**Background**

We sell automation equipment by catalogue to small machine shops and moulding plants. Customers ask for a six-axis industrial robot arm that stands on the floor between two machines, loads heavy parts and runs two shifts a day. Our control cabinet exists and stays separate.

**Goals**

- Carry 30 kg at a reach of 2,058 mm, measured from the base axis to the wrist's bending axis. The load's centre may lie 150 mm ahead of the tool face and 100 mm to the side.
- Turn the three main axes at 90°/s or more and the three wrist axes at 220°/s or more.
- Swing ±135° at the base, roll the forearm ±160° and bend the wrist ±100°.
- Return to a taught point within ±0.1 mm.
- Offer the tool 24 V, one input and one output on the arm.
- Keep the axis positions through power cuts and routine service.

**Constraints**

- 300 arms a year, at a factory cost of about €10,000 each without the cabinet.
- Mass 310 kg.
- The foot is no wider than 500 mm from side to side. Cables may leave at the rear.
- Customers' floor plates have four M20 anchors on a 380 mm square.
- Tools fit ISO 9409-1-80-6-M8.
- The cabinet's drives give 220 V three-phase, and 24 V for auxiliaries.
- Coolant splashes the wrist, which needs IP54. The rest needs IP40.
- If control fails at full speed, each main axis must come to rest at either end of its travel without breaking a structural part.
- No axis may drop when power fails.

## Design

## What 30 kg at full stretch asks

**1. Size the joints for the arm held level.** With the load 150 mm ahead of the tool face, I estimate these masses and distances from J2: lower arm 87 kg at 0.40 m, elbow 38 at 1.00, forearm 8 at 1.35, wrist 21 at 1.85 and load 30 at 2.15.

- J2 holds 187 kg m × 9.81 = 1,835 N m.
- J3 holds about 685 N m by the same sum.
- J1's bearings also see the 190 mm offset: 1,835 + 184 × 9.81 × 0.19 = about 2,200 N m of tilt.
- J4 and J5 hold about 95 N m: 294 N × 0.306 m, plus 5 for the tilting part. J6 holds 294 × 0.10 = 29 N m.

**2. Set the links from the reach.** J2 stands 190 mm out and 575 mm up. The lower arm is 850 mm long, J4 lies 100 mm above J3, and J5 is 1,013 mm further along. The reach is 190 + 850 + √(1,013² + 100²) = 2,058 mm.

## Holding the arm up without a balancer

**3. Drive J2 directly.** A spring balancer or a parallel link would allow a smaller motor, but adds pivots and takes room behind the arm. A 4.5 kW motor gives 4,500 × 0.8 / 1.57 rad/s = 2,290 N m at 90°/s, against 1,835. A half-second ramp adds 277 kg m² × 1.57 / 0.5 = 870, plus the rotor's share, and draws on the peak of 5,800. That is enough, so the balancer loses on cost.

**4. Use cycloidal reducers on J1 to J3.** One arc minute of play is 0.6 mm at full reach, so ordinary planetary gears lose. J2 and J3 have 141:1 units. J3's 2 kW motor gives 1,020 N m at 90°/s, against 685.

**5. Keep J1's centre free for cables.** A motor on the axis would be simpler, but would block them. It stands 126 mm off centre and drives a hollow 36.75:1 reducer through 30 and 96 teeth. Its 12.4 N m becomes 12.4 × 117.6 × 0.8 = 1,170 N m, and 2,900 at peak. A half-second ramp to 90°/s needs 370 kg m² × 1.57 / 0.5 = 1,160, plus a little for the motor's own rotor, so it draws on the peak. The gears' 0.2 mm of play is divided by 36.75 and comes to 0.12 mm at the reach. The reducer's bearings are rated for 3,920 N m of tilt.

## Wrist motors at the wrist

**6. Put each wrist motor near its joint.** Three motors behind the elbow would lighten the wrist, but need nested shafts and bevel gears, whose play follows the reducers. Local motors and bought strain wave reducers cost less at 300 a year. The price is cables through J4 and J5.

| Axis | Drive | Rated torque | Needed |
|---|---|---|---|
| J4 | 750 W, belt 30:48, hollow 50:1 | 134 N m | 95 |
| J5 | 600 W, belt 24:30, 80:1 | 118 N m; 109 at 220°/s | 95 |
| J6 | 400 W, direct, 80:1 | 63 N m | 29 |

Both belts run ahead of their reducers, so their stretch is divided too.

## Iron below the elbow, aluminium above

**7. Cast the links in sand.** Patterns suit 300 a year. Weldments need more fitting and straightening, and permanent dies would need larger runs to pay. Base, turntable and lower arm are ductile iron. Elbow housing, forearm, wrist fork and tilt housing are A356 aluminium, aged to T6, because their mass acts on the longest levers.

**8. Accept iron in the lower arm.** Aluminium in the same section would save about 30 kg, but bend 2.4 times as much (170 against 72 GPa). I draw it in iron for stiffness. That overruns the mass target, which stays open until the buyer answers. The arm is a hollow beam with 9 mm walls, bolted to one side of each reducer. Kidney-shaped steel plates spread its screws' load.

**9. Bore the seats that share an axis together.** The wrist fork's reducer and axle seats are sized in one set-up, as are the tilt housing's output and bearing seats. Otherwise J5's two supports would strain each other.

## Stopping a runaway

**10. End travel in rubber.** At 102°/s the stretched arm carries ½ × 370 × 1.78² = about 590 J round J1. A steel dog under the turntable meets a rubber buffer bonded over a post of the base, 3° past ±150°. J3's buffer works both ways, and J2 has one at the rear. The stop blocks of J2 and J3 stand on two 8 mm dowels each, which take the shear off their screws. Every motor has a 24 V brake.

**11. Close J2's forward end too.** Only controller and brake guard it now. This is a real gap, which the cell's risk assessment can't close: J2 needs a second dog and a buffer there, past level so that the reach stays, and more room at the shoulder.

## Cables that twist instead of kink

**12. Give each turning joint a length of cable.** The J1 bundle, 25 mm thick, takes 548 mm from its clip in the bell to the seal on the axis. The forearm's bundle twists over 690 mm along J4. The wrist's has 610 mm round J5. Acetal bushes and a sleeve keep them off steel edges and the fast J4 shaft. Between turntable, lower arm and elbow they run in a 42 mm conduit.

**13. Keep the turn counts alive.** Two lithium cells feed the absolute encoders through a diode each, so one can be changed while the other holds the count. They lie behind a hatch in the base. The tool's supply and signals end in a socket on the elbow.

## Making

- **Castings:** 3 mm of stock on most machined faces, and drafted skins. The first ones are sectioned to look for voids.
- **Lower arm:** roughed, stress relieved, then both carrier seats are jig ground in one holding.
- **Covers and plates:** mostly laser-cut steel. The elbow cover is vacuum-formed ABS, which needs one simple tool. One milled wrist cover serves both cheeks.
- **Gears, sleeves, axle and flanges:** turned; gear teeth are hobbed and case hardened.
- **Gaskets:** foam, die cut. **Buffers:** moulded NBR.
- **Bought:** servos, reducers, bearings, seals, belts, pulleys, connectors, glands, gauze and screws.

## Assembly and service

1. Fit the J1 reducer, centre gear, seals and dog to the turntable. Bolt it to the base from below, then add the J1 motor.
2. Fit the J2 reducer from the arm's side and its motor from the other. Add the stops and hang the lower arm.
3. Build the elbow with its J3 and J4 drives, and bolt it to the arm. Pull and clip the arm's cables, then tighten the J1 cable seal.
4. Build the wrist with its own cables, add the forearm and bolt both to J4.
5. Pull the forearm's cables through J4, and join them at the elbow's plug plate and in the wrist. Tension the belts, grease the reducers, close the covers, and set each axis to its zero mark.

The J4 motor lifts out through the elbow's lid. Its belt slips off once the forearm's cables are unplugged and their tie in the elbow is cut.

## Check against the brief

- **Payload and reach:** the reach is met, and every drive holds the load by calculation. The castings' strength and the bearing loads of J2, J3, J5 and J6 are to be tested. The J1 reducer's ratings and the sizes of all reducers but J4's must be confirmed with suppliers.
- **Speed:** met; 102, 103 and 123°/s on the main axes, 245, 270 and 337°/s on the wrist. With the full load at its worst, J5 keeps up to about 250°/s (600 W × 0.7 / 95 N m).
- **Range:** met; ±150°, ±180° and ±115°.
- **Repeatability:** to be tested.
- **Tool supply and signals:** met at the elbow socket, with 24 V at 1 A, one input and one output.
- **Positions kept:** met by layout for power cuts and battery changes; cell life is to be tested. Missed when an encoder is unplugged: a new J4 belt means unplugging J5 and J6, which must then be zeroed again. A third cell and diode in the wrist must feed these two meanwhile; its room is to be worked out. For a belt change, J4 is locked at zero with a key and J5 with a pin, and the motor stays braked; otherwise that axis would lose its zero too.
- **Mass:** missed. I estimate about 340 kg, 10 % over. Does the buyer accept this? If not, the lower arm must be aluminium: 340 − 30 = about 310 kg, but it bends more. That leaves nothing for J2's second dog, so the masses must first be added up part by part, and the arm's dogs and bolted seats checked for the weaker metal.
- **Foot width:** met, 454 mm.
- **Floor anchors and 220 V:** met; four Ø22 holes on a 380 mm square take the M20 anchors, and all six servos are wound for 220 V, with 24 V brakes.
- **Tool face:** met by the screw circle, the Ø50 recess and the Ø100 rim. A Ø96 rim would clear the reducer's screws as well, but leave tools that centre on it 4 mm of play.
- **IP54:** to be tested.
- **IP40:** met at the base's four Ø4 drain holes, which would let a 1 mm wire in, by gauze with 0.8 mm openings glued over them. Missed at the conduit's lower gland: its Ø32 bore is open round a 22 mm bundle, so a wire can enter the conduit, which leads into the elbow. A split rubber seal must fill that gap. Elsewhere to be tested.
- **Runaway:** missed at J2 forward, and by calculation at every other end. Every end is to be tested, since the rubber's stiffness is an estimate. J1's buffer is sized for 520 J and J3's for 145 J; with the load 150 mm ahead of the tool face I estimate about 590 and 175 J, and the motors' rotors add to that. J2's rear buffer meets about ½ × 277 kg m² × 1.80² = 450 J, by the masses of step 1, on 30 × 22 mm of rubber, a third of J1's patch. All three buffers must be sized anew for all of it, for the motors' push and for the arm's weight, and their stops checked for the force. The J2 buffer is renewed after a full-speed crash.
- **Power failure:** brakes on all six motors; holding is to be tested.
- **Two shifts a day:** life isn't shown. That of reducers, bearings and belts must be worked out from the suppliers' ratings and a typical loading cycle, and the twisting cables need an endurance run.
- **Cost:** not costed; castings, bought units and assembly must be priced against the €10,000 before release. Sand castings, local wrist motors, no balancer and the formed cover serve it.

The two conduit loops bend tightly and need a cycle test.

## Next

The model that follows doesn't have J2's forward dog and buffer, the new sizes of the other three buffers, the wrist's third cell and diode, or the seal in the conduit's lower gland yet. Release waits for all of them: a runaway arm can hurt someone, and the brief asks that the positions outlast routine service. The buyer's answer on mass must come before the lower arm's pattern is ordered.

design.py (build123d, millimetres) builds the pieces and their assembly, and ends with product, the parts list, where each made piece names the folder of its shop programs. Its other words: bodies: what moves as one, the first standing still; joins: how the copies of a body hold; joints: a tree, each at 0 in the pose drawn; couples: gears, screws, belts and cables; order: each copy with the way it comes from, and how far; show: about six seconds of the product at work; stands: false if it is held, hung or bolted down; mounted: what a wall, door or bench holds; yearly: how many are made in a year; spec: the ratings, loads, sizes and flows of such a product; drives: what moves each axis; tools: tool points with their payload; unit: two parts of one bought reducer or screw; harnesses: wires and cables with their ends, holds and runs, cut to length; tolerances: datums, sizes and fits that matter, by piece. Part 1 of 5:

FILE: design.py
"""Six-axis industrial robot arm: 30 kg payload, 2058 mm reach."""

import math
from collections import namedtuple
from functools import cache

from build123d import *


# ---------------------------------------------------------------- axes and pose
SHOULDER = (190, 575)  # J2: out from J1, above the floor
ARM_LENGTH = 850  # J2 to J3
ELBOW_RISE = 100  # J3 to the J4 axis
WRIST_X = 1013  # J3 to J5, along the J4 axis
FLANGE_X = 139  # J5 to the tool face
POSE = {"J1": -6, "J2": 30, "J3": 0, "J4": 0, "J5": 37, "J6": 0}
# The controller ends these ranges. Beyond them J1 and J3 meet a buffer each way, and J2 one at the rear.
RANGE = {"J1": (-150, 150), "J2": (-90, 70), "J3": (-55, 105), "J4": (-180, 180), "J5": (-115, 115), "J6": (-360, 360)}
OVERTRAVEL = 3  # degrees from a limit of J1, J2 or J3 to its buffer

# Each link's frame. Castings are drawn in the frame of their link.
BASE = Location()
TURNTABLE = Rot(0, 0, POSE["J1"])
ARM = TURNTABLE * Pos(SHOULDER[0], 0, SHOULDER[1]) * Rot(0, -90 - POSE["J2"], 0)
ELBOW = ARM * Pos(ARM_LENGTH, 0, 0) * Rot(0, 90 - POSE["J3"], 0)
FOREARM = ELBOW * Pos(0, 0, ELBOW_RISE) * Rot(POSE["J4"], 0, 0)
TILT = FOREARM * Pos(WRIST_X, 0, 0) * Rot(0, -POSE["J5"], 0)
FLANGE = TILT * Rot(POSE["J6"], 0, 0)

# ---------------------------------------------------------------- shop sizes and patterns
STOCK = 3  # machining stock on castings
DRAFT = 1.1  # degrees
LEAD_IN = 0.8  # chamfer of seats and spigots
BREAK = 0.3  # cut edges that a hand meets are broken by so much
FIT = 0.04  # off the diameter of an h7 spigot
SLIP = 0.12  # off a spigot that is milled on a casting
TIGHT, EASY = 0.02, 0.02  # the interference of a bearing ring that turns under its load (m5, N7); off a g6 journal
KEY_PLAY = 0.3  # over the back of a key
THIN, PLATE, THICK = 1.9, 4.76, 6.35  # stock sheet
PANEL = THICK  # tapped one diameter deep or more
FOAM, GASKET = 2, 1.4  # closed-cell EPDM foam, free and squeezed; the cover then lies on metal
CONDUIT_D = 42  # the straps squeeze the corrugated conduit, bore 32, from 42.6 to this
DOWEL_L, DOWEL_SET, DOWEL_HOLES = 20, 9, (10, 12)  # a dowel stands so deep in the first of two blind holes
DOWEL_SLIDE = 2  # a dowel's slot is so much longer than it is wide
DOWEL_POSITION = 0.02  # the position zone of two dowel holes that share a load
CLIP_W, CLIP_T, CLIP_BEND, CLIP_HOLE, CLIP_GAP = 12, 0.8, 1.5, 5.3, 0.2  # the band of a P-clip, to its data sheet
LINER_W, LINER_T, LINER_LIP = 14.4, 1.5, 0.8
ClipSize = namedtuple("ClipSize", "reach run arc grams")  # from the cable to the screw; the rubber's straight and its arc; band and rubber
CLIP_SIZE = {6: ClipSize(11.5, 4, 275, (4.4, 0.7)), 15: ClipSize(14.5, 6.74, 293, (6.6, 1.6)), 16: ClipSize(14.5, 7, 294, (6.8, 1.7)),
             22: ClipSize(16, 8.41, 301, (8.2, 2.3)), 25: ClipSize(17, 9.05, 303, (9, 2.5))}
CLEARANCE = {3: 3.4, 4: 4.5, 5: 5.5, 6: 6.6, 8: 9, 10: 11, 12: 13.5, 16: 17.5, 20: 22}
PITCH = {3: 0.5, 4: 0.7, 5: 0.8, 6: 1, 8: 1.25, 10: 1.5, 12: 1.75, 16: 2}
PORT_PITCH = 1  # grease ports, M10x1
CENTRE = [(0, 0)]

# A machined feature along x, y or z, from its mouth to its floor. Spots are (y, z), (x, z) or (x, y).
# Kinds: drill, ream, tap (blind), thread (through), port, spot (flat counterbore), seat (H7, with a lead-in), groove (for an O-ring),
# slot, pocket and face (a rectangle of this size whose corners have the diameter d, or without a size a disc).
Cut = namedtuple("Cut", "kind axis spots d mouth floor size", defaults=[None])


def polar(radius, angle, centre=(0, 0)):
    return centre[0] + radius * math.cos(math.radians(angle)), centre[1] + radius * math.sin(math.radians(angle))


def bolt_circle(d, count, start=0, centre=(0, 0)):
    return [polar(d / 2, start + 360 * k / count, centre) for k in range(count)]


def corners(width, height, centre=(0, 0)):
    return [(centre[0] + u * width / 2, centre[1] + v * height / 2) for u, v in ((1, 1), (-1, 1), (-1, -1), (1, -1))]


def connector_bolts(size, centre=(0, 0)):
    return corners(size[0] - 11, size[1] + 8, centre)


def hole_and_slot(dowels):
    """What goes over two dowels that lie in a row along the first axis: one hole locates it, and a slot that points at the hole clocks it."""
    hole, slot = dowels.spots
    return {"dowel hole": dowels._replace(spots=[hole]), "dowel slot": dowels._replace(kind="slot", spots=[slot], size=(dowels.d + DOWEL_SLIDE, dowels.d))}


def clusters(bolts, start=0, centre=(0, 0)):
    """Three groups of (radius, angle): the bolts of a cycloidal carrier stand between its three cranks."""
    return [polar(radius, start + third + angle, centre) for third in (0, 120, 240) for radius, angle in bolts]


# ---------------------------------------------------------------- bought drives
# The servos have standard flanges and the J4 reducer is a stock unit; the other five reducers have guessed sizes
# At full speed the J1, J2 and J3 servos turn 2000, 2420 and 2890 rpm, against 150, 196 and 151 V of their own.
Servo = namedtuple("Servo", "name grams side length flange pilot bolts screw shaft reach key end_screw sockets")
SERVO = {
    "J1": Servo("AC servo motor 220 V 2.6 kW, 12.4 N m, flange 130", 11000, 130, 200, 12, 110, 145, 8, 22, 55, 6, 6, (115, 180)),
    "J2": Servo("AC servo motor 220 V 4.5 kW, 21.5 N m at 2000 rpm, 2500 rpm at most, flange 180", 22200, 180, 245, 18, 114.3, 200, 12, 35, 79, 10, 8, (137, 205)),
    "J3": Servo("AC servo motor 220 V 2 kW, 9.5 N m at 2000 rpm, 3000 rpm at most, flange 130", 8400, 130, 170, 12, 110, 145, 8, 22, 55, 6, 6, (95, 140)),
    "J4": Servo("AC servo motor 220 V 750 W, 2.4 N m, flange 80", 2900, 80, 128, 8, 70, 90, 5, 19, 35, 6, 5, (65, 112)),
    "J5": Servo("AC servo motor 220 V 600 W, 1.9 N m, flange 60, long shaft 14 x 40", 2000, 60, 135, 7, 50, 70, 5, 14, 40, 5, 4, (130,)),
    "J6": Servo("AC servo motor 220 V 400 W, 1.27 N m, flange 60", 1500, 60, 115, 7, 50, 70, 5, 14, 30, 5, 4, (55,)),
}
IN_GREASE = ("J1", "J2", "J3", "J6")  # these servos' shafts stand in their reducers' grease, which a lip in the flange keeps from the brake
BRAKE_AT, ENCODER_AT = 0.62, 0.82  # where these begin, as parts of a servo's length
SOCKET_BOX = (13, 38, 30)  # a servo with one socket level has both side by side, facing its rear
ORING_CORD, ORING_GROOVE = 2, (2.8, 1.55)

# Heights are taken from the output face, toward the motor; bearing is the radial section of the main bearings.
Cycloidal = namedtuple("Cycloidal", "name grams ratio carrier flange face seat body length bore sun crank bolts screw output bearing", defaults=[7])
J1_MOTOR_ANGLE = 90
CYCLOIDAL = {
    "J1": Cycloidal("hollow cycloidal reducer, size 120C, 36.75 to 1, 1176 N m, tilting moment 3920 N m", 21000, 36.75, 190, 250, 12, 72, 204, 80, 84, 80, 66,
                    [polar(115, J1_MOTOR_ANGLE + 22.5 * k) for k in range(16) if k % 8], 10, {12: [(75, -20), (75, 0), (75, 20)]}, 10),
    "J2": Cycloidal("cycloidal reducer, 141 to 1, 3000 N m", 36000, 141, 220, 302, 65, 89, 258, 129, 38, 24, 55,
                    bolt_circle(284, 12), 10, {16: [(80, -11.5), (80, 11.5)], 10: [(98, a) for a in (-31, -20, 0, 20, 31)]}),
    "J3": Cycloidal("cycloidal reducer, 141 to 1, 1100 N m", 17400, 141, 172, 244, 40, 60, 204, 94, 38, 20, 42,
                    bolt_circle(228, 16, 11.25), 8, {10: [(53, -10), (53, 10), *[(70, a) for a in (-22.5, -7.5, 7.5, 22.5)]]}),
}
CRANK_GEARS = (10, 22)
J1_INPUT_TOP, J1_INPUT_BOLTS = 86, bolt_circle(112, 6)

# A strain wave unit's housing is a nose, a flange and a body: (diameter, where it ends).
StrainWave = namedtuple("StrainWave", "name grams ratio spline output nose flange body bolts screw sunk output_bolts output_screw")
STRAIN_WAVE = {
    "J5": StrainWave("strain wave reducer, flat shaft unit 32, 80 to 1, 118 N m", 3200, 80, 81, 84, (112, 31), (136, 41), (40, 42), bolt_circle(124, 12, 15), 5, -5, bolt_circle(55, 8, 22.5), 8),
    "J6": StrainWave("strain wave reducer, unit 25, 80 to 1, 63 N m", 1500, 80, 63, 78, (90, 9), (110, 24), (72, 39), bolt_circle(100, 12, 15), 4, 0, bolt_circle(64, 6, 15), 6),
}
NOSE_AT = 4  # from the output face to the housing
J5_PILOT = (32, 7)  # diameter and length of the spigot that centres the J5 output

# The J4 reducer, to its data sheet. Its flange seats on z = 0 and its output looks up.
J4_UNIT, J4_RATIO = "strain wave reducer, hollow unit 40, 50 to 1, 137 N m, bore 46", 50
J4_OD = 175  # flange diameter
J4_FT = 14  # flange thickness
J4_PCD = 158  # flange bolt circle
J4_N = 12  # flange screws
J4_HOLE = 6.6  # flange screw holes
J4_BODY = 140  # body diameter below and above the flange, h7 below
J4_DEPTH = 40  # body below the seat
J4_OUTZ = 30  # output face above the seat
J4_L = 79  # length of the hollow shaft, which is the length over all
J4_BORE = 46  # free bore for cables
J4_SHAFT = 55  # shaft diameter at the output
J4_OUTD = 118  # output face diameter
J4_OPCD = 88  # output bolt circle
J4_ON = 12  # output threads
J4_OM = 6  # output thread
J4_IND = 64  # input end diameter, h7
J4_IPCD = 55  # input bolt circle
J4_IM = 4  # input threads, six, for a pulley or rotor
J4_TURN, J4_INPUT_END = 15, J4_OUTZ + 1 - J4_L
J4_DOWEL_PCD = 104  # the output has no free rim: two dowels, in holes reamed to order, centre and clock the hub
J4_OUTPUT_CUTS = {"hub screws": Cut("thread", "z", bolt_circle(J4_OPCD, J4_ON), J4_OM, J4_OUTZ, J4_OUTZ - 1.5 * J4_OM)}
J4_DOWEL_CUTS = {"dowels": Cut("ream", "z", bolt_circle(J4_DOWEL_PCD, 2, -J4_TURN), 6, J4_OUTZ, J4_OUTZ - DOWEL_HOLES[1])}
J4_INPUT_CUTS = {"pulley screws": Cut("thread", "z", bolt_circle(J4_IPCD, 6), J4_IM, J4_INPUT_END, J4_INPUT_END + 4.5)}

# ---------------------------------------------------------------- base
ANCHOR_PITCH, LUG, LUG_H = 380, 87, 37  # four M20 anchors
ANCHORS = corners(ANCHOR_PITCH, ANCHOR_PITCH)
FOOT, FOOT_UNDER, FOOT_TOP, FOOT_BLEND = 410, 10, 31, 10  # across its hollow sides
BELL = [(195, FOOT_TOP), (152, 115), (140, 187)]  # radius, height
BELL_TOP, NECK_D, NECK_TOP, BASE_WALL = 195, 232, 228, 9
J1_FACE = 220  # the J1 carrier stands here
BOX_REAR, BOX_HALF, BOX_TOP, BOX_MIDDLE = -281, 101, 178, 100
BASE_BRIDGE, TRUNK_D = -160, 25  # all cables are tied to it
LOOP_R, LOOP_ANGLE, LOOP_LEDGE = 135, 240, 60  # the J1 loop starts in a clip under a ledge in the bell
BOTTOM_D, BOTTOM_BOLTS, WEEP_D, WEEP_HOLES = 388, bolt_circle(374, 4, 45), 4, bolt_circle(330, 4)  # a cover shuts the bell, and lets condensation out
GAUZE_D, GAUZE_T = 16, 0.5  # gauze over each of these holes keeps a 1 mm wire out
EARTH_X, EARTH_SPOT = -262, (0, 55)  # a boss behind the panel, left bare
J1_ZERO = (-148, 0)  # at zero a pin drops through the turntable's rim into the stop post
J1_DRAIN, DRAIN_D, DRAIN_ORING, DRAIN_Y, DRAIN_Z = polar(74, 60), 9, 12, 104, 210  # grease leaves the reducer under a crank
POST_X, POST_ROOT, POST_HEAD, POST_FOOT, POST_TOP = -189, (104, 62), (100, 38), 196, 285  # the J1 stop post tapers inside its buffer
J1_BUFFER_FLANK, J1_BUFFER_REAR, J1_BUFFER_TOP = (137, 231), (-250, 22), 280  # its flanks run between these radii
J1_BUFFER_CORES = [(x, side * y) for x, y in ((-172, 45), (-196, 45), (-209, 64), (-221, 45)) for side in (1, -1)]  # blind, from below
PANEL_SIZE, PANEL_BOLTS, PANEL_WINDOW = (184, 136), corners(166, 118), (140, 114)
CONNECTOR_SPOTS, CONNECTOR_SIZE = [(-42, 0), (42, 0)], (43, 95, 81)  # heavy-duty size 16 B, screws 32 x 103
HATCH, HATCH_Y, HATCH_SIZE, HATCH_BOLTS, HATCH_WINDOW = (-221, 111), 96, (104, 116), corners(88, 102), (92, 84)  # battery hatch
RATING_PLATE, RATING_Y, RATING_SIZE, RATING_T = (-219, 101), -97, (96, 80), 0.91
BASE_SEATS = {  # cast flat against the core
    "panel face": Cut("face", "x", [(0, 93)], 80, BOX_REAR - 8, BOX_REAR, (236, 204)),
    "hatch face": Cut("pocket", "y", [HATCH], 17, BOX_HALF + 1, HATCH_Y, (HATCH_SIZE[0] + 3, HATCH_SIZE[1] + 3)),
    "rating plate face": Cut("pocket", "y", [RATING_PLATE], 17, -BOX_HALF - 1, RATING_Y, (RATING_SIZE[0] + 5, RATING_SIZE[1] + 5)),
}
BASE_CUTS = {
    "soles": Cut("pocket", "z", ANCHORS, 130, -STOCK - 1, 0),
    "anchors": Cut("drill", "z", ANCHORS, CLEARANCE[20], -STOCK, LUG_H),
    "locating holes": Cut("ream", "z", [(x, 186) for x in (-120, 120)], 8, FOOT_TOP, FOOT_UNDER),  # for two dowels in the floor plate
    "earth thread": Cut("thread", "z", [(-186, 120)], 8, FOOT_TOP, FOOT_UNDER),  # for the cell's bonding strap
    "screw seats": Cut("spot", "z", clusters(CYCLOIDAL["J1"].output[12]), 22, BELL_TOP - 1, BELL_TOP + 2),
    "top": Cut("pocket", "z", CENTRE, NECK_D + 3, NECK_TOP + STOCK + 1, NECK_TOP),
    "carrier seat": Cut("seat", "z", CENTRE, CYCLOIDAL["J1"].carrier, NECK_TOP, J1_FACE),
    "carrier screws": Cut("drill", "z", clusters(CYCLOIDAL["J1"].output[12]), CLEARANCE[12], J1_FACE, BELL_TOP),
    "zero hole": Cut("ream", "z", [J1_ZERO], 8, POST_TOP, POST_TOP - 14),
    "drain": Cut("spot", "z", [J1_DRAIN], DRAIN_D, J1_FACE, DRAIN_Z - 5),
    "drain O-ring groove": Cut("groove", "z", [J1_DRAIN], DRAIN_ORING + ORING_CORD, J1_FACE, J1_FACE - ORING_GROOVE[1]),
    "outlet face": Cut("pocket", "z", [(45, DRAIN_Y + 14)], 17, NECK_TOP + STOCK, BELL_TOP + 4, (56, 28)),
    "outlet way": Cut("drill", "y", [(J1_DRAIN[0], DRAIN_Z)], DRAIN_D, DRAIN_Y, J1_DRAIN[1]),
    "J1 grease outlet": Cut("port", "y", [(J1_DRAIN[0], DRAIN_Z)], 10, DRAIN_Y, DRAIN_Y - 12),
    "bottom screws": Cut("tap", "z", BOTTOM_BOLTS, 5, FOOT_UNDER, FOOT_UNDER + 10),
    "clip screw": Cut("tap", "z", [polar(LOOP_R + CLIP_SIZE[TRUNK_D].reach, LOOP_ANGLE)], 5, LOOP_LEDGE, LOOP_LEDGE + 10),
    "earth screw": Cut("tap", "x", [EARTH_SPOT], 5, EARTH_X, EARTH_X + 12),
    "screen screw": Cut("tap", "x", [(EARTH_SPOT[0] - 18, EARTH_SPOT[1])], 5, EARTH_X, EARTH_X + 12),
    "panel screws": Cut("thread", "x", [(y, BOX_MIDDLE + z) for y, z in PANEL_BOLTS], 6, BOX_REAR, BOX_REAR + 12),
    "hatch screws": Cut("thread", "y", [(HATCH[0] + x, HATCH[1] + z) for x, z in HATCH_BOLTS], 5, HATCH_Y, HATCH_Y - 9),
}
CELL_D, CELL_L, CELL_SPOTS = 18.5, 50.5, (-32, -5)  # ER18505, across the hatch
CELL_BOLTS, CLAMP_LIFT = [(-18.5, -18), (-18.5, 2)], 20  # the clamp lies on two standoffs, and only its pad presses the cells
BOARD_AT, BOARD_SIZE, BOARD_BOLTS, BOARD_T, BOARD_LIFT = (23, 0), (34, 76), corners(25, 67), 1.6, 8

# ---------------------------------------------------------------- turntable
TABLE_UNDER = J1_FACE + CYCLOIDAL["J1"].seat
RIM_D, RIM_TOP, DRUM_D, DRUM_TOP = 320, 311, 270, 381
RING_D, RING_HALF = 324, 47
J2_FACE = -95  # the J2 carrier's face
J2_SEAT = J2_FACE + CYCLOIDAL["J2"].seat
J2_MOTOR_Y, J2_PAD = 125, 186
MODULE, GEAR_TEETH, PINION_TEETH, BACKLASH = 2, 96, 30, 0.1
GEAR_Z, GEAR_W, GEAR_HUB, PINION_W, PINION_L = J1_FACE + J1_INPUT_TOP, 20, 36, 24, 65
J1_MOTOR = polar(MODULE * (GEAR_TEETH + PINION_TEETH) / 2, J1_MOTOR_ANGLE)
J1_MOTOR_Z, PINION_ROOM = 375, 70
J1_PAD, J1_PAD_CORNER, DECK_Y, DECK_Z = 128, 22, 56, 372  # behind the upright the drum steps down to a deck, on which the J1 motor's pad stands free
PINION_Z = GEAR_Z - (PINION_W - GEAR_W) / 2
SHAFT_SHOULDER = (30, J1_MOTOR_Z - PINION_Z - PINION_L)  # diameter, from the flange: a screw and a washer draw the pinion against it
PINION_RECESS = (32, J1_MOTOR_Z - SERVO["J1"].reach - PINION_Z - 0.5)  # the washer lies on its floor, clear of the shaft's end
J1_BEARING, J5_BEARING, SEAL = (80, 100, 10), (60, 78, 10), (60, 80, 8)  # bore, outside, width
J1_BEARING_Z = GEAR_Z + GEAR_HUB - J1_BEARING[2]
J1_SEAL_Z = 345
J1_SLEEVE_L, J1_SLEEVE_BOLTS, SLEEVE_FLANGE = 136, bolt_circle(96, 3), 5
SEAL_NOSE, SEAL_LEAD = 56, 3.5  # DIN 3760 lead-in for the lip: diameter, length
CABLE_BORE, BUSH_BORE, BUSH_MOUTH, BUSH_PLAY = 52, 48, 60, 0.15  # plastic bushes with a bell mouth line the steel bores of J1 and J5
BUSH_D, BUSH_COLLAR, BUSH_SEAT, BUSH_BOLTS = 83, 8, 3.6, bolt_circle(71, 3, 60)  # three sunk screws hold each by its collar
WELL_D, PLUG_D, PLUG_Z, PLUG_L = 75, 32, 363, 14  # a press seal shuts the J1 cable bore; it grips the harness, which is potted to a round plug there
PRESS_RING, PRESS_STUDS = (42, 73, 3), bolt_circle(60, 3, 90)  # bore, outside, thickness
PRESS_SWELL = 4  # squeezed by a seventh of its length, the rubber would grow so much across, but for the well
SLEEVE_ORING, SLEEVE_GROOVE = 56, (56.9, 3, 5.65)  # it seals in the J1 carrier's bore; diameter, from, to
STUD_SPOTS, STUD, STUD_Y = [(-76, 330), (76, 330)], 20, -188  # two square bosses for a dress pack
MARK_TOP, MARK_T, J2_ZERO_R = 778, 12, 190  # at zero a pin passes this lug into one on the arm
WEB_POCKETS = [[(185 + u, 354 + v, 9) for u, v in corners(18, 24)], [(246, 374, 9), (221, 366, 9), (221, 342, 9), (239, 342, 9)]]
WEB_RECESS, WEB_RECESS_DEPTH = [(109 + u, 406 + v, 5) for u, v in corners(30, 8)], 5
DRUM_PAD, DRUM_PAD_SIZE = -66, (30, 28, 10)  # on the drum, beside the conduit
FAR_POCKET = [(150, 340, 10), (232, 340, 10), (264, 412, 10), (150, 400, 10)]
DOG_X, DOG_SIZE, DOG_BOLTS = 182, (52, 36, 56), [(-11.5, 0), (11.5, 0)]
DOG_SUNK = 6  # the walls of its pocket take the blow
STOP_RADII, STOP_T, STOP_ANGLES, BAR_ANGLES = (167, 197), 28, (-66, -51), (-105, -66)
STOP_BOLTS, BAR_BOLTS = [polar(180, -62), polar(180, -56.5)], [polar(182, -98), polar(182, -90)]
STOP_DOWELS = [polar(190.5, -64), polar(173.5, -53.3)]  # in the block, on which the bar bears
STOP_Y = -RING_HALF + 2
STRAP_PITCH, STRAP_L, STRAP_W, STRAP_T, CLINCH_HOLE = 82, 100, 18, THIN, 8.7
BRACKET_Y, BRACKET_Z, BRACKET_T, BRACKET_W, BRACKET_RISE = -72, 379, 3.04, 56, 58  # an angle on the drum carries the conduit's lower gland
BRACKET_FOOT, BRACKET_PITCH, BRACKET_TOE, BRACKET_TURN = (90, 25), 76, 16, -15  # it is turned away from the hub, which widens the loop
J1_CLIP, J1_POST_L, J2_CLIP = (-87, 66), 60, (134, 422)
TURNTABLE_CUTS = {
    "underside": Cut("face", "z", [(40, 4)], 80, TABLE_UNDER - 7, TABLE_UNDER, (430, 350)),
    "J1 case seat": Cut("seat", "z", CENTRE, CYCLOIDAL["J1"].body, TABLE_UNDER, TABLE_UNDER + 37),
    "J1 case screws": Cut("tap", "z", CYCLOIDAL["J1"].bolts, 10, TABLE_UNDER, TABLE_UNDER + 20),
    "bearing seat": Cut("seat", "z", CENTRE, J1_BEARING[1], J1_BEARING_Z - 1, J1_BEARING_Z + J1_BEARING[2] + 0.5),  # the outer ring floats
    "ring relief": Cut("pocket", "z", CENTRE, 93, J1_BEARING_Z + J1_BEARING[2], J1_SEAL_Z - 1),
    "seal seat": Cut("seat", "z", CENTRE, SEAL[1], J1_SEAL_Z - 1, J1_SEAL_Z + SEAL[2]),
    "cable well": Cut("pocket", "z", CENTRE, WELL_D, J1_SEAL_Z + SEAL[2], DRUM_TOP + 5),
    "dog pocket": Cut("pocket", "z", [(DOG_X, 0)], 17, TABLE_UNDER, TABLE_UNDER + DOG_SUNK, DOG_SIZE[:2]),
    "dog screws": Cut("tap", "z", [(DOG_X + x, y) for x, y in DOG_BOLTS], 12, TABLE_UNDER + DOG_SUNK, TABLE_UNDER + DOG_SUNK + 21),
    "J1 zero hole": Cut("ream", "z", [J1_ZERO], 8, TABLE_UNDER, RIM_TOP),
    "J1 motor face": Cut("face", "z", [J1_MOTOR], 2 * J1_PAD_CORNER, J1_MOTOR_Z + STOCK + 1, J1_MOTOR_Z, (J1_PAD + 2, J1_PAD + 2)),
    "J1 motor seat": Cut("pocket", "z", [J1_MOTOR], SERVO["J1"].pilot, J1_MOTOR_Z, J1_MOTOR_Z - 5),
    "J1 motor screws": Cut("tap", "z", bolt_circle(SERVO["J1"].bolts, 4, 45, J1_MOTOR), 8, J1_MOTOR_Z, J1_MOTOR_Z - 16),
    "bracket screws": Cut("tap", "z", bolt_circle(BRACKET_PITCH, 2, BRACKET_TURN, polar(BRACKET_TOE, BRACKET_TURN - 90, (0, BRACKET_Y))), 6, BRACKET_Z, BRACKET_Z - 11),
    "J1 clip screw": Cut("tap", "z", [J1_CLIP], 5, DECK_Z, DECK_Z - 10),
    "rim threads": Cut("thread", "z", [polar(148, angle) for angle in (140, 165, 190)], 8, RIM_TOP, TABLE_UNDER - 2 * STOCK),  # for the user's brackets
    "J2 flange recess": Cut("pocket", "y", [SHOULDER], CYCLOIDAL["J2"].flange + 2, -RING_HALF - 1, J2_SEAT),
    "J2 case seat": Cut("seat", "y", [SHOULDER], CYCLOIDAL["J2"].body, J2_SEAT, J2_SEAT + 26),
    "J2 case screws": Cut("tap", "y", [(SHOULDER[0] + x, SHOULDER[1] + z) for x, z in CYCLOIDAL["J2"].bolts], 10, J2_SEAT, J2_SEAT + 19),
    "stop face": Cut("pocket", "y", [(230, 414)], 17, -RING_HALF - 1, STOP_Y, (196, 80)),
    "stop screws": Cut("tap", "y", [(SHOULDER[0] + x, SHOULDER[1] + z) for x, z in STOP_BOLTS], 8, STOP_Y, STOP_Y + 16),
    "stop dowels": Cut("ream", "y", [(SHOULDER[0] + x, SHOULDER[1] + z) for x, z in STOP_DOWELS], 8, STOP_Y, STOP_Y + DOWEL_HOLES[0]),
    "bar screws": Cut("tap", "y", [(SHOULDER[0] + x, SHOULDER[1] + z) for x, z in BAR_BOLTS], 8, STOP_Y, STOP_Y + 16),
    "stud threads": Cut("tap", "y", STUD_SPOTS, 8, STUD_Y, STUD_Y + 16),
    "J2 zero hole": Cut("ream", "y", [polar(J2_ZERO_R, 90, SHOULDER)], 8, -RING_HALF, -RING_HALF + MARK_T),
    "J1 grease spot": Cut("spot", "y", [(0, 351)], 16, -DRUM_D / 2 - 1, -DRUM_D / 2 + 2),
    "J1 grease inlet": Cut("port", "y", [(0, 351)], 10, -DRUM_D / 2 + 2, -118),
    "J2 motor face": Cut("face", "y", [SHOULDER], 80, J2_MOTOR_Y + STOCK + 1, J2_MOTOR_Y, (216, 216)),
    "J2 motor seat": Cut("seat", "y", [SHOULDER], SERVO["J2"].pilot, J2_MOTOR_Y, J2_MOTOR_Y - 14),
    "J2 motor screws": Cut("tap", "y", bolt_circle(SERVO["J2"].bolts, 4, 45, SHOULDER), 12, J2_MOTOR_Y, J2_MOTOR_Y - 22),
    "J2 grease spot": Cut("spot", "y", [polar(116, 90, SHOULDER)], 16, RING_HALF + 1, RING_HALF - 2),
    "J2 grease outlet": Cut("port", "y", [polar(116, 90, SHOULDER)], 10, RING_HALF - 2, 35),
    "J2 clip screw": Cut("tap", "y", [J2_CLIP], 5, RING_HALF, RING_HALF - 10),
}

# ---------------------------------------------------------------- lower arm
ELBOW_SPOT = (ARM_LENGTH, 0)
HUB_R, TOP_HUB_R, FLANK_R = 130, 96, 5200  # the flanks are hollow arcs that touch both hubs
OUTER_BOW = [(-135, -133), (400, -249), (946, -119)]  # three points of the outer face
INNER_BOW = [(0, -112), (400, -158), (850, -88)]
ARM_WALL, ARM_EDGE = 9, 16
J3_FACE = -88  # the J3 carrier's face
Hub = namedtuple("Hub", "spot turn radius skirt recess floor face grease oring kidney")
HUB = {
    "J2": Hub((0, 0), 0, HUB_R, -36, 122, -124, J2_FACE, 120, 130, (85, 25, 26)),  # kidney plate: radius, half width, half angle
    "J3": Hub(ELBOW_SPOT, 180, TOP_HUB_R, -53, 89, -116, J3_FACE, 74, 84, (61, 18.5, 21)),
}
J2_BUFFER_RADII, J2_BUFFER_ARC, J2_BUFFER_T, J2_BUFFER_CORE = (HUB_R - 1, STOP_RADII[1]), 20, 40, 14  # it lies in the corner between the dog and the hub
J2_DOG_ANGLE = BAR_ANGLES[0] % 360 - (90 + RANGE["J2"][1] + OVERTRAVEL) - J2_BUFFER_ARC
DOG_Y = STOP_Y - 6  # the inner face of the J2 dog and zero lug
J3_DOG, J3_DOG_Y = [(88, 27), (135, 20)], (-58.5, -95)  # radius and half width at root and tip
J3_DOG_GAP = 84  # degrees of a turn that the buffer and the two dogs' halves take
J3_DOG_ANGLES = (-90, 270 - (RANGE["J3"][1] - RANGE["J3"][0]) - 2 * OVERTRAVEL - J3_DOG_GAP)
J3_ZERO_R = 129  # at zero a pin passes the first dog into the elbow
HUB_BOSS = (30, 2)  # left standing round each grease inlet
PAD_X, PAD_Y, PAD_PITCH = (197, 686), -250, 55  # two waisted mounting pads
ARM_STRAPS = [(141, -205, -218), (743, -179, -192)]  # x, the strap's seat inside, the screw's seat outside
ARM_CUTS = {
    "pad faces": Cut("pocket", "y", [(x, 0) for x in PAD_X], 14, PAD_Y - STOCK - 1, PAD_Y, (56, 104)),
    "pad threads": Cut("tap", "y", [spot for x in PAD_X for spot in bolt_circle(PAD_PITCH, 2, 90, (x, 0))], 8, PAD_Y, PAD_Y + 14),
    "J2 zero hole": Cut("ream", "y", [(J2_ZERO_R, 0)], 8, DOG_Y, DOG_Y - 14),
    "J3 zero hole": Cut("ream", "y", [polar(J3_ZERO_R, J3_DOG_ANGLES[0], ELBOW_SPOT)], 6, *J3_DOG_Y),
    "J2 clamping hole": Cut("drill", "y", [polar(180, J2_DOG_ANGLE - 4.5)], 6, DOG_Y, -98),
    "J3 clamping hole": Cut("drill", "y", [polar(122, J3_DOG_ANGLES[1], ELBOW_SPOT)], 6, *J3_DOG_Y),
}
for joint, hub in HUB.items():
    ARM_CUTS[f"{joint} carrier seat"] = Cut("seat", "y", [hub.spot], CYCLOIDAL[joint].carrier, hub.face + 5, hub.face)
    ARM_CUTS[f"{joint} O-ring groove"] = Cut("groove", "y", [hub.spot], hub.oring + ORING_CORD, hub.face, hub.face - ORING_GROOVE[1])
    ARM_CUTS[f"{joint} hub floor"] = Cut("pocket", "y", [hub.spot], 2 * (hub.kidney[0] + hub.kidney[1]) + 1, hub.floor - STOCK, hub.floor)
    ARM_CUTS[f"{joint} grease inlet"] = Cut("port", "y", [hub.spot], 10, hub.floor - HUB_BOSS[1], hub.floor + ARM_WALL)
    for size, bolts in CYCLOIDAL[joint].output.items():
        ARM_CUTS[f"{joint} M{size} screws"] = Cut("drill", "y", clusters(bolts, hub.turn, hub.spot), CLEARANCE[size], hub.face, hub.floor - STOCK)
for end, (x, inside, outside) in zip(("lower", "upper"), ARM_STRAPS):
    ARM_CUTS[f"{end} strap spots"] = Cut("spot", "y", bolt_circle(STRAP_PITCH, 2, 90, (x, 0)), 13, outside - 8, outside)
    ARM_CUTS[f"{end} strap screws"] = Cut("drill", "y", bolt_circle(STRAP_PITCH, 2, 90, (x, 0)), CLEARANCE[6], outside, inside)

# ---------------------------------------------------------------- elbow
ELBOW_HALF, ELBOW_STEP, ELBOW_WALL = 97, -54, 8
ELBOW_REAR, ELBOW_FRONT, ELBOW_TOP = 71, 276, 221
ELBOW_DRUM, ELBOW_CHIN, ELBOW_DRAFT = 130, -6, 4  # radius round J3; foot of the front face; growth toward the far side
ELBOW_BELLY = [(32, -40, 112), (60, -80, 104)]  # x, z, radius: it flares from the arm's side to the cover's
STEP_BLEND, GUSSET_R, GUSSET_TAIL = 5, 24, (-28, 20)  # the step's wall has a round foot, and runs out on the drum in a gusset, which fades between these y
ELBOW_STAYS, STAY_D, STAY_FINGER, SIDE_FINGER = [(207, -3), (198, 87)], 12, 26, -68  # from wall to wall; cables are tied to them, or to a finger on them
RAMP_ANGLE, RAMP = -125, [(-61, -88), (30, ELBOW_STEP)]  # under a ledge, the arm's side falls to the step: along that way, y
J3_STOP_RADII, J3_STOP_ANGLES, J3_STOP_T, J3_LEDGE = (139, 163), (-162, -79), 19, 18
J3_TOOTH, J3_TOOTH_T, J3_TOOTH_ANGLE = (106, 22), 38.1, -RANGE["J3"][1] - OVERTRAVEL - J3_DOG_GAP / 2  # its tip's radius and its width; its height
J3_BUFFER_LIFT, J3_RELIEF_R = 3.5, 123  # the buffer, and the tooth inside this radius, clear the heads of the case screws
J3_STOP_BOLTS, J3_STOP_DOWELS = ([polar(sum(J3_STOP_RADII) / 2, angle) for angle in angles] for angles in ((J3_TOOTH_ANGLE - 8, J3_TOOTH_ANGLE + 14, -100), (J3_TOOTH_ANGLE, -110)))
ACCESSORY = (268, ELBOW_RISE)
ZERO_KEY = (14, 6, 8)  # at J4's zero a 6 mm key lies in a notch of both the boss and the hub
J4_SPOT, J4_BOSS_D, J4_FACE = (0, ELBOW_RISE), 190, 327
J4_SEAT = J4_FACE - J4_OUTZ
J3_SEAT, J3_WELL, J3_MOTOR_Y = J3_FACE + CYCLOIDAL["J3"].seat, 27, 36
J3_COLLAR = 14  # a full wall round the reducer's flange runs so far past its seat
INLET, INLET_Y, INLET_BOLTS, INLET_T, INLET_SPIGOT = (126, 163), -108, bolt_circle(84, 4), 5, 8  # conduit flange
GLAND_THREAD, GLAND_PITCH, GLAND_STUD, GLAND_L = 40, 1.5, 12, 31
GLAND_HOLE, GLAND_NUT = 40.3, (46, 5)  # its lock nut: across flats, height
LID, LID_Z, LID_SIZE, LID_WINDOW = (168, 0), 219.5, (188, 184), (174, 150)  # the window is milled with the J4 motor's ledges
LID_GASKET, LID_RIM = (184, 160), 17
LID_BOLTS = [(x, y) for x in (-70, 0, 70) for y in (-86, 86)]
USER_SOCKET, USER_SIZE, USER_X = (-52, 172), (43, 62, 52), ELBOW_REAR  # heavy-duty size 6 B, screws 32 x 70
COVER_H, COVER_T, COVER_DRAFT, COVER_FLUTE, COVER_BLEND, COVER_LIP = 130, 2.3, 3, 22, 14, 1
LIMITER = (5.3, 7, 4)  # the cover's screws tighten on these sleeves: bore, outside, length
COVER_FOAM = 2.5  # the sleeves leave it 1.7
COVER_PLAN = [(0, 0, 132), (60, -80, 102), (232, 42, 24), (110, 122, 40)]
COVER_BOLTS = [(131, -142), (186, 101), (-62, 107), (-88, -88)]
COVER_WEB = [(-36, 127), (74, 156), (74, 100), (0, 100)]  # shuts the cover off where it spans the corner behind J4
COVER_WINDOW = [(-45, 45, 28), (-45, -45, 28), (95, -60, 28), (190, 35, 25), (115, 90, 25)]
PLUG_PLATE, PLUG_PLATE_BOLTS = [(76, 117, 8), (90, 72, 6), (152, 72, 6), (148, 109, 8)], [(76, 117), (148, 109)]  # it spans the window's top corner
PLUG_SPOTS = {"m5": (105, 94), "e5": (132, 92), "m6": (105, 77), "e6": (137, 77)}
PLUG_COLUMNS = {"m5": 4, "e5": 5, "m6": 6, "e6": 7}  # Micro-Fit 3.0 pairs of 8, 10, 12 and 14 poles: none fits another
PLUG_PITCH, PLUG_BODY, PLUG_EARS, PLUG_CATCH = 3, (1.2, 7.1), (7.9, 4.1), (2, 1.6)  # their panel cut-out: width over the columns' and height, for body and snap ears; the catch's notch
ELBOW_CUTS = {
    "J3 flange recess": Cut("pocket", "y", CENTRE, CYCLOIDAL["J3"].flange + 2, ELBOW_STEP - 1, J3_SEAT),
    "J3 case seat": Cut("seat", "y", CENTRE, CYCLOIDAL["J3"].body, J3_SEAT, J3_SEAT + 28),
    "J3 case screws": Cut("tap", "y", CYCLOIDAL["J3"].bolts, 8, J3_SEAT, J3_SEAT + 18),
    "inlet face": Cut("pocket", "y", [INLET], 110, INLET_Y - STOCK - 1, INLET_Y),
    "inlet seat": Cut("seat", "y", [INLET], 52, INLET_Y, -ELBOW_HALF + ELBOW_WALL + 1),
    "inlet screws": Cut("tap", "y", [(INLET[0] + x, INLET[1] + z) for x, z in INLET_BOLTS], 5, INLET_Y, INLET_Y + 11),
    "bracket threads": Cut("thread", "y", [(133, 85), (147, 70)], 5, -ELBOW_HALF, -ELBOW_HALF + ELBOW_WALL),
    "accessory spot": Cut("spot", "y", [ACCESSORY], 16, -ELBOW_HALF - 2, -ELBOW_HALF),
    "accessory thread": Cut("port", "y", [ACCESSORY], 10, -ELBOW_HALF, -ELBOW_HALF + 12),  # blind and plugged; for the user's hose bracket
    "accessory thread's run-out": Cut("drill", "y", [ACCESSORY], 10 - PORT_PITCH, -ELBOW_HALF + 12, -ELBOW_HALF + 16),
    "J3 zero hole": Cut("ream", "y", [(J3_ZERO_R, 0)], 6, ELBOW_STEP, ELBOW_STEP + 12),
    "stop screws": Cut("thread", "y", J3_STOP_BOLTS, 8, ELBOW_STEP, ELBOW_STEP + J3_LEDGE),
    "stop dowels": Cut("ream", "y", J3_STOP_DOWELS, 8, ELBOW_STEP, ELBOW_STEP + DOWEL_HOLES[0]),
    "cover face": Cut("face", "y", [(85, 24)], 80, ELBOW_HALF + STOCK + 1, ELBOW_HALF, (460, 430)),
    "cover screws": Cut("tap", "y", COVER_BOLTS, 5, ELBOW_HALF, ELBOW_HALF - 12),
    "J3 motor face": Cut("pocket", "y", CENTRE, 18, J3_MOTOR_Y + STOCK + 1, J3_MOTOR_Y, (133, 133)),
    "J3 motor seat": Cut("seat", "y", CENTRE, SERVO["J3"].pilot, J3_MOTOR_Y, J3_WELL - 1),
    "J3 motor screws": Cut("tap", "y", bolt_circle(SERVO["J3"].bolts, 4, 45), 8, J3_MOTOR_Y, J3_MOTOR_Y - 16),
    "plug plate screws": Cut("thread", "y", PLUG_PLATE_BOLTS, 5, ELBOW_HALF, ELBOW_HALF - ELBOW_WALL),
    "clamping spot": Cut("spot", "y", [(82, -38)], 16, J3_MOTOR_Y + STOCK + 1, J3_MOTOR_Y),
    "clamping hole": Cut("port", "y", [(82, -38)], 10, J3_MOTOR_Y, J3_WELL),  # plugged for good once the housing is milled
    "J3 grease spot": Cut("spot", "z", [(0, 13)], 16, ELBOW_DRUM + ELBOW_DRAFT, ELBOW_DRUM),
    "J3 grease outlet": Cut("port", "z", [(0, 13)], 10, ELBOW_DRUM, 117),  # outside, on top of the drum
    "J4 face": Cut("face", "x", [J4_SPOT], J4_BOSS_D + 16, J4_SEAT + STOCK + 1, J4_SEAT),
    "J4 seat": Cut("seat", "x", [J4_SPOT], J4_BODY, J4_SEAT, J4_SEAT - J4_DEPTH - 1),
    "J4 screws": Cut("tap", "x", bolt_circle(J4_PCD, J4_N, J4_TURN, J4_SPOT), 6, J4_SEAT, J4_SEAT - 18),
    "J4 zero notch": Cut("slot", "x", [(J4_BOSS_D / 2, ELBOW_RISE)], 5, J4_SEAT, J4_SEAT - ZERO_KEY[2], ZERO_KEY[:2]),
    "lid face": Cut("face", "z", [(174, 0)], 80, ELBOW_TOP + ELBOW_DRAFT + 1, LID_Z, (240, 226)),
    "gasket recess": Cut("pocket", "z", [LID], 17, LID_Z, LID_Z - GASKET, (LID_GASKET[0] + 1, LID_GASKET[1] + 1)),
    "lid window": Cut("pocket", "z", [LID], 17, LID_Z - GASKET, LID_Z - LID_RIM - 0.5, LID_WINDOW),
    "lid screws": Cut("tap", "z", [(LID[0] + x, y) for x, y in LID_BOLTS], 5, LID_Z, LID_Z - 10),
    "socket screws": Cut("tap", "x", connector_bolts(USER_SIZE, USER_SOCKET), 4, USER_X, USER_X + ELBOW_WALL),
}

# Belts and pulleys: HTD 5M, 15 wide
BELT_PITCH, BELT_W, BELT_BACK, BELT_LAND = 5, 15, 1.17, 0.57
BELT_TOOTH = [(0.58, 1.94), (1.07, 1.6), (1.44, 0.97), (1.6, 0)]
Belt = namedtuple("Belt", "teeth driven driver centres")
BELT = {"J4": Belt(70, 48, 30, 76.15), "J5": Belt(100, 30, 24, 182.44)}
PULLEY_L, PULLEY_MIDDLE = 28, 10
GROOVE_R, GROOVE_DEPTH, GROOVE_FLARE, TOOTH_TIP = 1.6, 2.16, 7, 0.45
J4_MOTOR_ANGLE = 70
J4_MOTOR = polar(BELT["J4"].centres, J4_MOTOR_ANGLE, J4_SPOT)
# The J4 motor hangs on an angle plate. Its leg lies on two ledges under the lid, and slides across, along their shoulders, to tension the belt
J4_PLATE_X, J4_PLATE_T, J4_PLATE_Y, J4_PLATE_Z = 211, 7, (-46, 72), (132, 210)
J4_LEDGE_X, J4_LEDGE_Z, J4_PLATE_BOLTS, J4_SLIDE = 246, 188, [(234, -37), (234, 63)], 6
J4_BELT_X = 229.5
J4_PULLEY_L, J4_PULLEY_RECESS = 28, 7
J4_SLEEVE_L, J4_SLEEVE_BOLTS = 132, bolt_circle(68, 3)
ELBOW_CUTS |= {
    "ledges": Cut("pocket", "z", [(J4_LEDGE_X - 17, 9)], 17, J4_LEDGE_Z + STOCK + 1, J4_LEDGE_Z, (34, 131)),
    "motor plate screws": Cut("tap", "z", J4_PLATE_BOLTS, 6, J4_LEDGE_Z, J4_LEDGE_Z - 13),
}

# ---------------------------------------------------------------- forearm
HUB_REAR, HUB_WEB, ROOT_X, ROOT_SEAT, ROOT_SPIGOT, ROOT_BOLTS = 299, 339, 360, 388, 120, bolt_circle(166, 6, 30)
TIP_X, TIP_SEAT, TIP_SPIGOT, TIP_BOLTS, TIP_D = 705, 693, 80, bolt_circle(104, 6, 30), 120
SPIGOT_L, ROOT_DOWEL, TIP_DOWEL = 5, (83, 0), (52, 0)
FOREARM_SKIN = [(94, ROOT_X), (94, 392, 12), (49, 482, 90), (43, 662, 40), (TIP_D / 2, 697, 6), (TIP_D / 2, TIP_X)]  # radius, x, blend
FOREARM_ROOM = [(52, 364), (65, 371), (65, 424), (41, 482), (34, 662)]
FOREARM_CUTS = {
    "root screws": Cut("drill", "x", ROOT_BOLTS, CLEARANCE[10], ROOT_X, ROOT_SEAT),
    "scallops": Cut("spot", "x", ROOT_BOLTS, 25, 450, ROOT_SEAT),
    "tip screws": Cut("drill", "x", TIP_BOLTS, CLEARANCE[6], TIP_X, TIP_SEAT),
    "root dowel": Cut("ream", "x", [ROOT_DOWEL], 6, ROOT_X, ROOT_X + DOWEL_HOLES[1]),
    "tip dowel": Cut("ream", "x", [TIP_DOWEL], 6, TIP_X, TIP_X - DOWEL_HOLES[0]),
}
TIP_SLOT = Cut("pocket", "z", [(TIP_SEAT - 21, 0)], 5, TIP_D / 2 + 1, 42.5, (42, 15.5))  # one of six

# ---------------------------------------------------------------- wrist
WRIST_SPOT, J5_MOTOR = (WRIST_X, 0), (WRIST_X - BELT["J5"].centres, 0)
OVAL = [(WRIST_X, 0, 83), (831, 0, 67)]
OVAL_BOLTS = [polar(end[2] - 6, facing + a, end) for end, facing in zip(OVAL, (0, 180)) for a in (-90, 0, 90)]
FORK_HALF, FORK_GAP, FORK_THROAT, FORK_WALL = 104, 67, 872, 7
FORK_BELLY = 73  # between its two lips the throat is round, about the J5 motor
BELT_FLOOR, CABLE_FLOOR = -83, 77  # inside the two cheeks
OVAL_T, OVAL_SKIN, OVAL_EDGE, OVAL_SEAT, OVAL_NOTCH, OVAL_RIM = 23.5, 3, 8, 8.5, 22, 2.5
J5_FACE = BELT_FLOOR + STRAIN_WAVE["J5"].nose[1]
J5_BELT_Y = BELT_FLOOR - 22
J5_PLATE_BOLTS = [(-20, -42), (-20, 42), (34, 42), (34, -42)]
FORK_STAY, FORK_FINGER, CHEEK_CLIP, J6_POST, J6_POST_L = (801, 70), 55, (965, -44), (29, 45), 70  # where the wrist's cables are held
FINGER_AT = Pos(*FORK_STAY) * Rot(0, 0, FORK_FINGER)
FORK_EDGE = 5
AXLE_PILOT, AXLE_BOLTS, AXLE_FLANGE, J5_BEARING_Y = 80, bolt_circle(93, 6, 30), 6, 44

FORK_CUTS = {
    "belt side": Cut("face", "y", [(930, 0)], 80, -FORK_HALF - STOCK - 1, -FORK_HALF, (360, 190)),
    "reducer face": Cut("pocket", "y", [WRIST_SPOT], STRAIN_WAVE["J5"].flange[0] + 2, BELT_FLOOR - STOCK - 1, BELT_FLOOR),
    "reducer seat": Cut("seat", "y", [WRIST_SPOT], STRAIN_WAVE["J5"].nose[0], BELT_FLOOR, -FORK_GAP + 1),
    "reducer screws": Cut("tap", "y", [(WRIST_X + x, z) for x, z in STRAIN_WAVE["J5"].bolts], 5, BELT_FLOOR, BELT_FLOOR + 11),
    "motor plate face": Cut("pocket", "y", [(837, 0)], 60, BELT_FLOOR - STOCK - 1, BELT_FLOOR, (106, 106)),
    "motor plate screws": Cut("thread", "y", [(J5_MOTOR[0] + x, z) for x, z in J5_PLATE_BOLTS], 5, BELT_FLOOR, BELT_FLOOR + 12),
    "belt cover screws": Cut("tap", "y", OVAL_BOLTS, 5, -FORK_HALF, -FORK_HALF + 13),
    "cable side": Cut("face", "y", [(930, 0)], 80, FORK_HALF + STOCK + 1, FORK_HALF, (360, 190)),
    "axle face": Cut("pocket", "y", [WRIST_SPOT], 112, CABLE_FLOOR + STOCK + 1, CABLE_FLOOR),
    "axle seat": Cut("seat", "y", [WRIST_SPOT], AXLE_PILOT, CABLE_FLOOR, FORK_GAP - 1),
    "axle screws": Cut("thread", "y", [(WRIST_X + x, z) for x, z in AXLE_BOLTS], 5, CABLE_FLOOR, FORK_GAP),
    "cable cover screws": Cut("tap", "y", OVAL_BOLTS, 5, FORK_HALF, FORK_HALF - 13),
    "J5 zero hole": Cut("ream", "y", [OVAL_BOLTS[1]], 4, FORK_HALF - 13, FORK_GAP),  # under the cover's nose screw; at zero a pin passes into the tilt housing
    "clip screw": Cut("tap", "y", [CHEEK_CLIP], 5, CABLE_FLOOR + STOCK, CABLE_FLOOR + STOCK - 8),
    "neck face": Cut("face", "x", CENTRE, TIP_D + 10, TIP_X - STOCK - 1, TIP_X),
    "neck seat": Cut("seat", "x", CENTRE, TIP_SPIGOT, TIP_X, TIP_X + 7),
    "neck screws": Cut("tap", "x", TIP_BOLTS, 6, TIP_X, TIP_X + 16),
    "neck dowel": Cut("ream", "x", [TIP_DOWEL], 6, TIP_X, TIP_X + DOWEL_HOLES[1]),
}
TILT_HALF, TILT_R, TILT_TAIL, TILT_TOP, TILT_ROOM, TILT_BORE = 63, 65, -14, 82, 41, 68
J6_PLATE_SIDE, J6_PLATE_BOLTS, J6_FACE, J6_MOTOR_X = 126, corners(102, 102), 121, 64
J6_SEAT = J6_FACE - STRAIN_WAVE["J6"].flange[1]
TILT_CORNER = 12  # the corners are cut back to this at the plate
TILT_CUTS = {
    "reducer recess": Cut("pocket", "y", CENTRE, STRAIN_WAVE["J5"].nose[0] + 4, -TILT_HALF - 1, J5_FACE - 3),
    "output face": Cut("pocket", "y", CENTRE, STRAIN_WAVE["J5"].output + 2, J5_FACE - 3, J5_FACE),
    "output seat": Cut("seat", "y", CENTRE, J5_PILOT[0], J5_FACE, 1 - TILT_ROOM),  # bored in line with the bearing's seat, from its side
    "bearing side": Cut("face", "y", CENTRE, 20, TILT_HALF + STOCK + 1, TILT_HALF, (180, 136)),
    "output screws": Cut("drill", "y", STRAIN_WAVE["J5"].output_bolts, CLEARANCE[8], J5_FACE, -TILT_ROOM),
    "seal seat": Cut("seat", "y", CENTRE, SEAL[1], TILT_HALF, J5_BEARING_Y + J5_BEARING[2] + 0.5),
    "bearing seat": Cut("seat", "y", CENTRE, J5_BEARING[1] - TIGHT, J5_BEARING_Y + J5_BEARING[2] + 0.5, J5_BEARING_Y),
    "shoulder": Cut("pocket", "y", CENTRE, 73, J5_BEARING_Y, TILT_ROOM - 1),
    "screw seats": Cut("spot", "y", STRAIN_WAVE["J5"].output_bolts, 15, -TILT_ROOM + 1, -TILT_ROOM - 2),
    "top": Cut("face", "x", CENTRE, 80, TILT_TOP + STOCK + 2, TILT_TOP, (156, 156)),
    "plate screws": Cut("tap", "x", J6_PLATE_BOLTS, 8, TILT_TOP, TILT_TOP - 18),
    "dowels": Cut("ream", "x", corners(104, 60)[:2], 6, TILT_TOP, TILT_TOP - DOWEL_HOLES[0]),
    "J5 zero hole": Cut("ream", "y", [(OVAL_BOLTS[1][0] - WRIST_X, 0)], 4, TILT_HALF, TILT_HALF - 8),
    "slot": Cut("slot", "z", [(60, 0)], 5, -TILT_R, 2 - TILT_R, (5, 34)),
}
J6_PLATE_CUTS = {
    "reducer seat": Cut("seat", "x", CENTRE, STRAIN_WAVE["J6"].body[0], J6_SEAT, TILT_TOP - 0.5),
    "reducer screws": Cut("thread", "x", STRAIN_WAVE["J6"].bolts, 4, J6_SEAT, TILT_TOP),
    "screw seats": Cut("spot", "x", J6_PLATE_BOLTS, 15, J6_SEAT, J6_SEAT - 9),
    "screws": Cut("drill", "x", J6_PLATE_BOLTS, CLEARANCE[8], J6_SEAT - 9, TILT_TOP),
    **hole_and_slot(Cut("ream", "x", TILT_CUTS["dowels"].spots, 6, TILT_TOP, TILT_TOP + DOWEL_HOLES[1])),
    "clip post": Cut("tap", "x", [J6_POST], 5, TILT_TOP, TILT_TOP + 8),
    "J6 zero hole": Cut("ream", "x", [(0, 59.5)], 4, J6_SEAT, J6_SEAT - 8),  # a gauge on the tool face's pilot and dowel is pinned to it
    "motor seat": Cut("seat", "x", CENTRE, SERVO["J6"].pilot, J6_MOTOR_X, TILT_TOP),
    "motor screws": Cut("tap", "x", bolt_circle(SERVO["J6"].bolts, 4, 45), 5, J6_MOTOR_X, J6_MOTOR_X + 11),
}
TOOL_D, TOOL_T, TOOL_NOTCHES = 100, FLANGE_X - J6_FACE, bolt_circle(100, 4, 15)
TOOL_CUTS = {  # the face is ISO 9409-1-80-6-M8
    "tool threads": Cut("tap", "z", bolt_circle(80, 6), 8, TOOL_T, TOOL_T - 11),
    "tool dowel": Cut("ream", "z", [polar(40, 30)], 8, TOOL_T, TOOL_T - 8),
    "screw seats": Cut("spot", "z", STRAIN_WAVE["J6"].output_bolts, 11, TOOL_T, TOOL_T - 7),
    "screws": Cut("drill", "z", STRAIN_WAVE["J6"].output_bolts, CLEARANCE[6], TOOL_T - 7, 0),
}

# ---------------------------------------------------------------- modelling helpers
PLANE = {"x": Plane.YZ, "y": Plane.XZ, "z": Plane.XY}
WAY = {"x": Vector(1, 0, 0), "y": Vector(0, 1, 0), "z": Vector(0, 0, 1)}


def point(axis, level, spot=(0, 0)):
    return PLANE[axis].from_local_coords(spot) + WAY[axis] * level


def stand(axis, level, spot=(0, 0), way=1, turn=0):
    """The place of a piece whose own z runs along an axis, one way or the other."""
    return Location(Plane(point(axis, level, spot), x_dir=PLANE[axis].x_dir, z_dir=WAY[axis] * way)) * Rot(0, 0, turn)


def discs(d, spots=CENTRE):
    with BuildSketch() as sketch:
        with Locations(*spots):
            Circle(d / 2)
    return sketch.sketch


def plates(size, radius, spots=CENTRE):
    with BuildSketch() as sketch:
        with Locations(*spots):
            if 2 * radius == min(size):
                SlotOverall(max(size), min(size), rotation=90 * (size[1] > size[0]))
            else:
                RectangleRounded(*size, radius) if radius else Rectangle(*size)
    return sketch.sketch


def outline(points):
    """A polygon; a third number rounds that corner."""
    flat = [p[:2] for p in points]
    anticlockwise = sum(a[0] * b[1] - a[1] * b[0] for a, b in zip(flat, flat[1:] + flat[:1])) > 0
    with BuildSketch() as sketch:
        Polygon(*(flat if anticlockwise else flat[::-1]), align=None)
        for p in points:
            if len(p) == 3:
                fillet(sketch.vertices().sort_by_distance((p[0], p[1], 0))[0], p[2])
    return sketch.sketch


def belted(circles):
    """The outline of a band drawn round circles (u, v, radius), listed anticlockwise."""
    pairs = list(zip(circles, circles[1:] + circles[:1]))
    normals = [math.degrees(math.atan2(b[1] - a[1], b[0] - a[0]) - math.acos((a[2] - b[2]) / math.dist(a[:2], b[:2]))) for a, b in pairs]
    with BuildSketch() as sketch:
        with BuildLine():
            for k, (a, b) in enumerate(pairs):
                before, after = normals[k - 1], normals[k]
                ThreePointArc(*[polar(a[2], angle, a) for angle in (before, before + (after - before) % 360 / 2, after)])
                Line(polar(a[2], after, a), polar(b[2], after, b))
        make_face()
    return sketch.sketch


def sector(radii, angles):
    middle = sum(angles) / 2
    with BuildSketch() as sketch:
        with BuildLine():
            for radius in radii:
                ThreePointArc(polar(radius, angles[0]), polar(radius, middle), polar(radius, angles[1]))
            for angle in angles:
                Line(polar(radii[0], angle), polar(radii[1], angle))
        make_face()
    return sketch.sketch


def prism(sketch, axis, start, end, draft=0, edge=0):
    """A sketch extruded along an axis; draft narrows it toward the end, whose edges may be rounded."""
    with BuildPart() as solid:
        extrude(sketch, abs(end - start), dir=(0, 0, 1), taper=draft)
        if edge:
            fillet(solid.edges().group_by(Axis.Z)[-1], edge)
    forward = PLANE[axis].z_dir.dot(WAY[axis]) * (end - start) > 0
    return Pos(WAY[axis] * start) * PLANE[axis].location * (solid.part if forward else solid.part.mirror(Plane.XY))


def rod(d, axis, start, end, spots=CENTRE, draft=0, edge=0):
    return prism(discs(d, spots), axis, start, end, draft, edge)


def turned(profile, axis="z", spot=(0, 0)):
    """A profile of (radius, level) revolved about an axis."""
    with BuildPart() as solid:
        revolve(Plane.XZ * outline(profile), Axis.Z)
    return solid.part if (axis, spot) == ("z", (0, 0)) else stand(axis, 0, spot) * solid.part


def ring(bore, d, start, end):
    return turned([(bore / 2, start), (d / 2, start), (d / 2, end), (bore / 2, end)])


def chips(cut):
    """The metal that a machined feature takes away, a solid for each spot."""
    if cut.size:
        return [prism(plates(cut.size, cut.d / 2, [spot]), cut.axis, cut.floor, cut.mouth) for spot in cut.spots]
    r, depth = cut.d / 2, abs(cut.mouth - cut.floor)
    wall = [(r, 0), (r, depth)]
    if cut.kind == "seat":
        wall = [(r + LEAD_IN, 0), (r, LEAD_IN), (r, depth)]
    if cut.kind == "tap":  # the tap drill goes three pitches deeper
        wall += [(r - PITCH[cut.d] / 2, depth), (r - PITCH[cut.d] / 2, depth + 3 * PITCH[cut.d])]
    tool = turned([(0, 0), *wall, (0, wall[-1][1])])
    if cut.kind == "groove":
        tool = ring(cut.d - ORING_GROOVE[0], cut.d + ORING_GROOVE[0], 0, depth)
    return [stand(cut.axis, cut.mouth, spot, math.copysign(1, cut.floor - cut.mouth)) * tool for spot in cut.spots]


def machine(cuts):
    """Takes machined features out of the part that is being built."""
    for cut in cuts.values():
        if cut.kind == "face":
            add(chips(cut), mode=Mode.SUBTRACT)
    add([chip for cut in cuts.values() if cut.kind != "face" for chip in chips(cut)], mode=Mode.SUBTRACT)


# ---------------------------------------------------------------- castings: skin, cored room, machining
def tie_bridge(x, z):
    """A cast loop for a cable tie, from the bundle's side at z to the wall above."""
    middle = [(x, z + 45)]
    return prism(plates((36, 90), 8, middle) - plates((22, 76), 4, middle), "y", -4, 4)


@cache
def stop_post():
    with BuildPart() as post:
        loft([Plane.XY.offset(z) * plates(size, 8, [(POST_X, 0)]) for z, size in ((POST_FOOT, POST_ROOT), (POST_TOP, POST_HEAD))], ruled=True)
        fillet(post.edges().group_by(Axis.Z)[-1], 2)
    return post.part


def j1_buffer_plan():
    """A wedge round the post, whose flanks the dog meets flat."""
    flank = [Vector(radius, DOG_SIZE[1] / 2).rotate(Axis.Z, RANGE["J1"][1] + OVERTRAVEL) for radius in J1_BUFFER_FLANK]
    half = [*[(p.X, p.Y) for p in flank], J1_BUFFER_REAR]
    return outline([(x, side * y, 6) for side in (1, -1) for x, y in half[::side]])
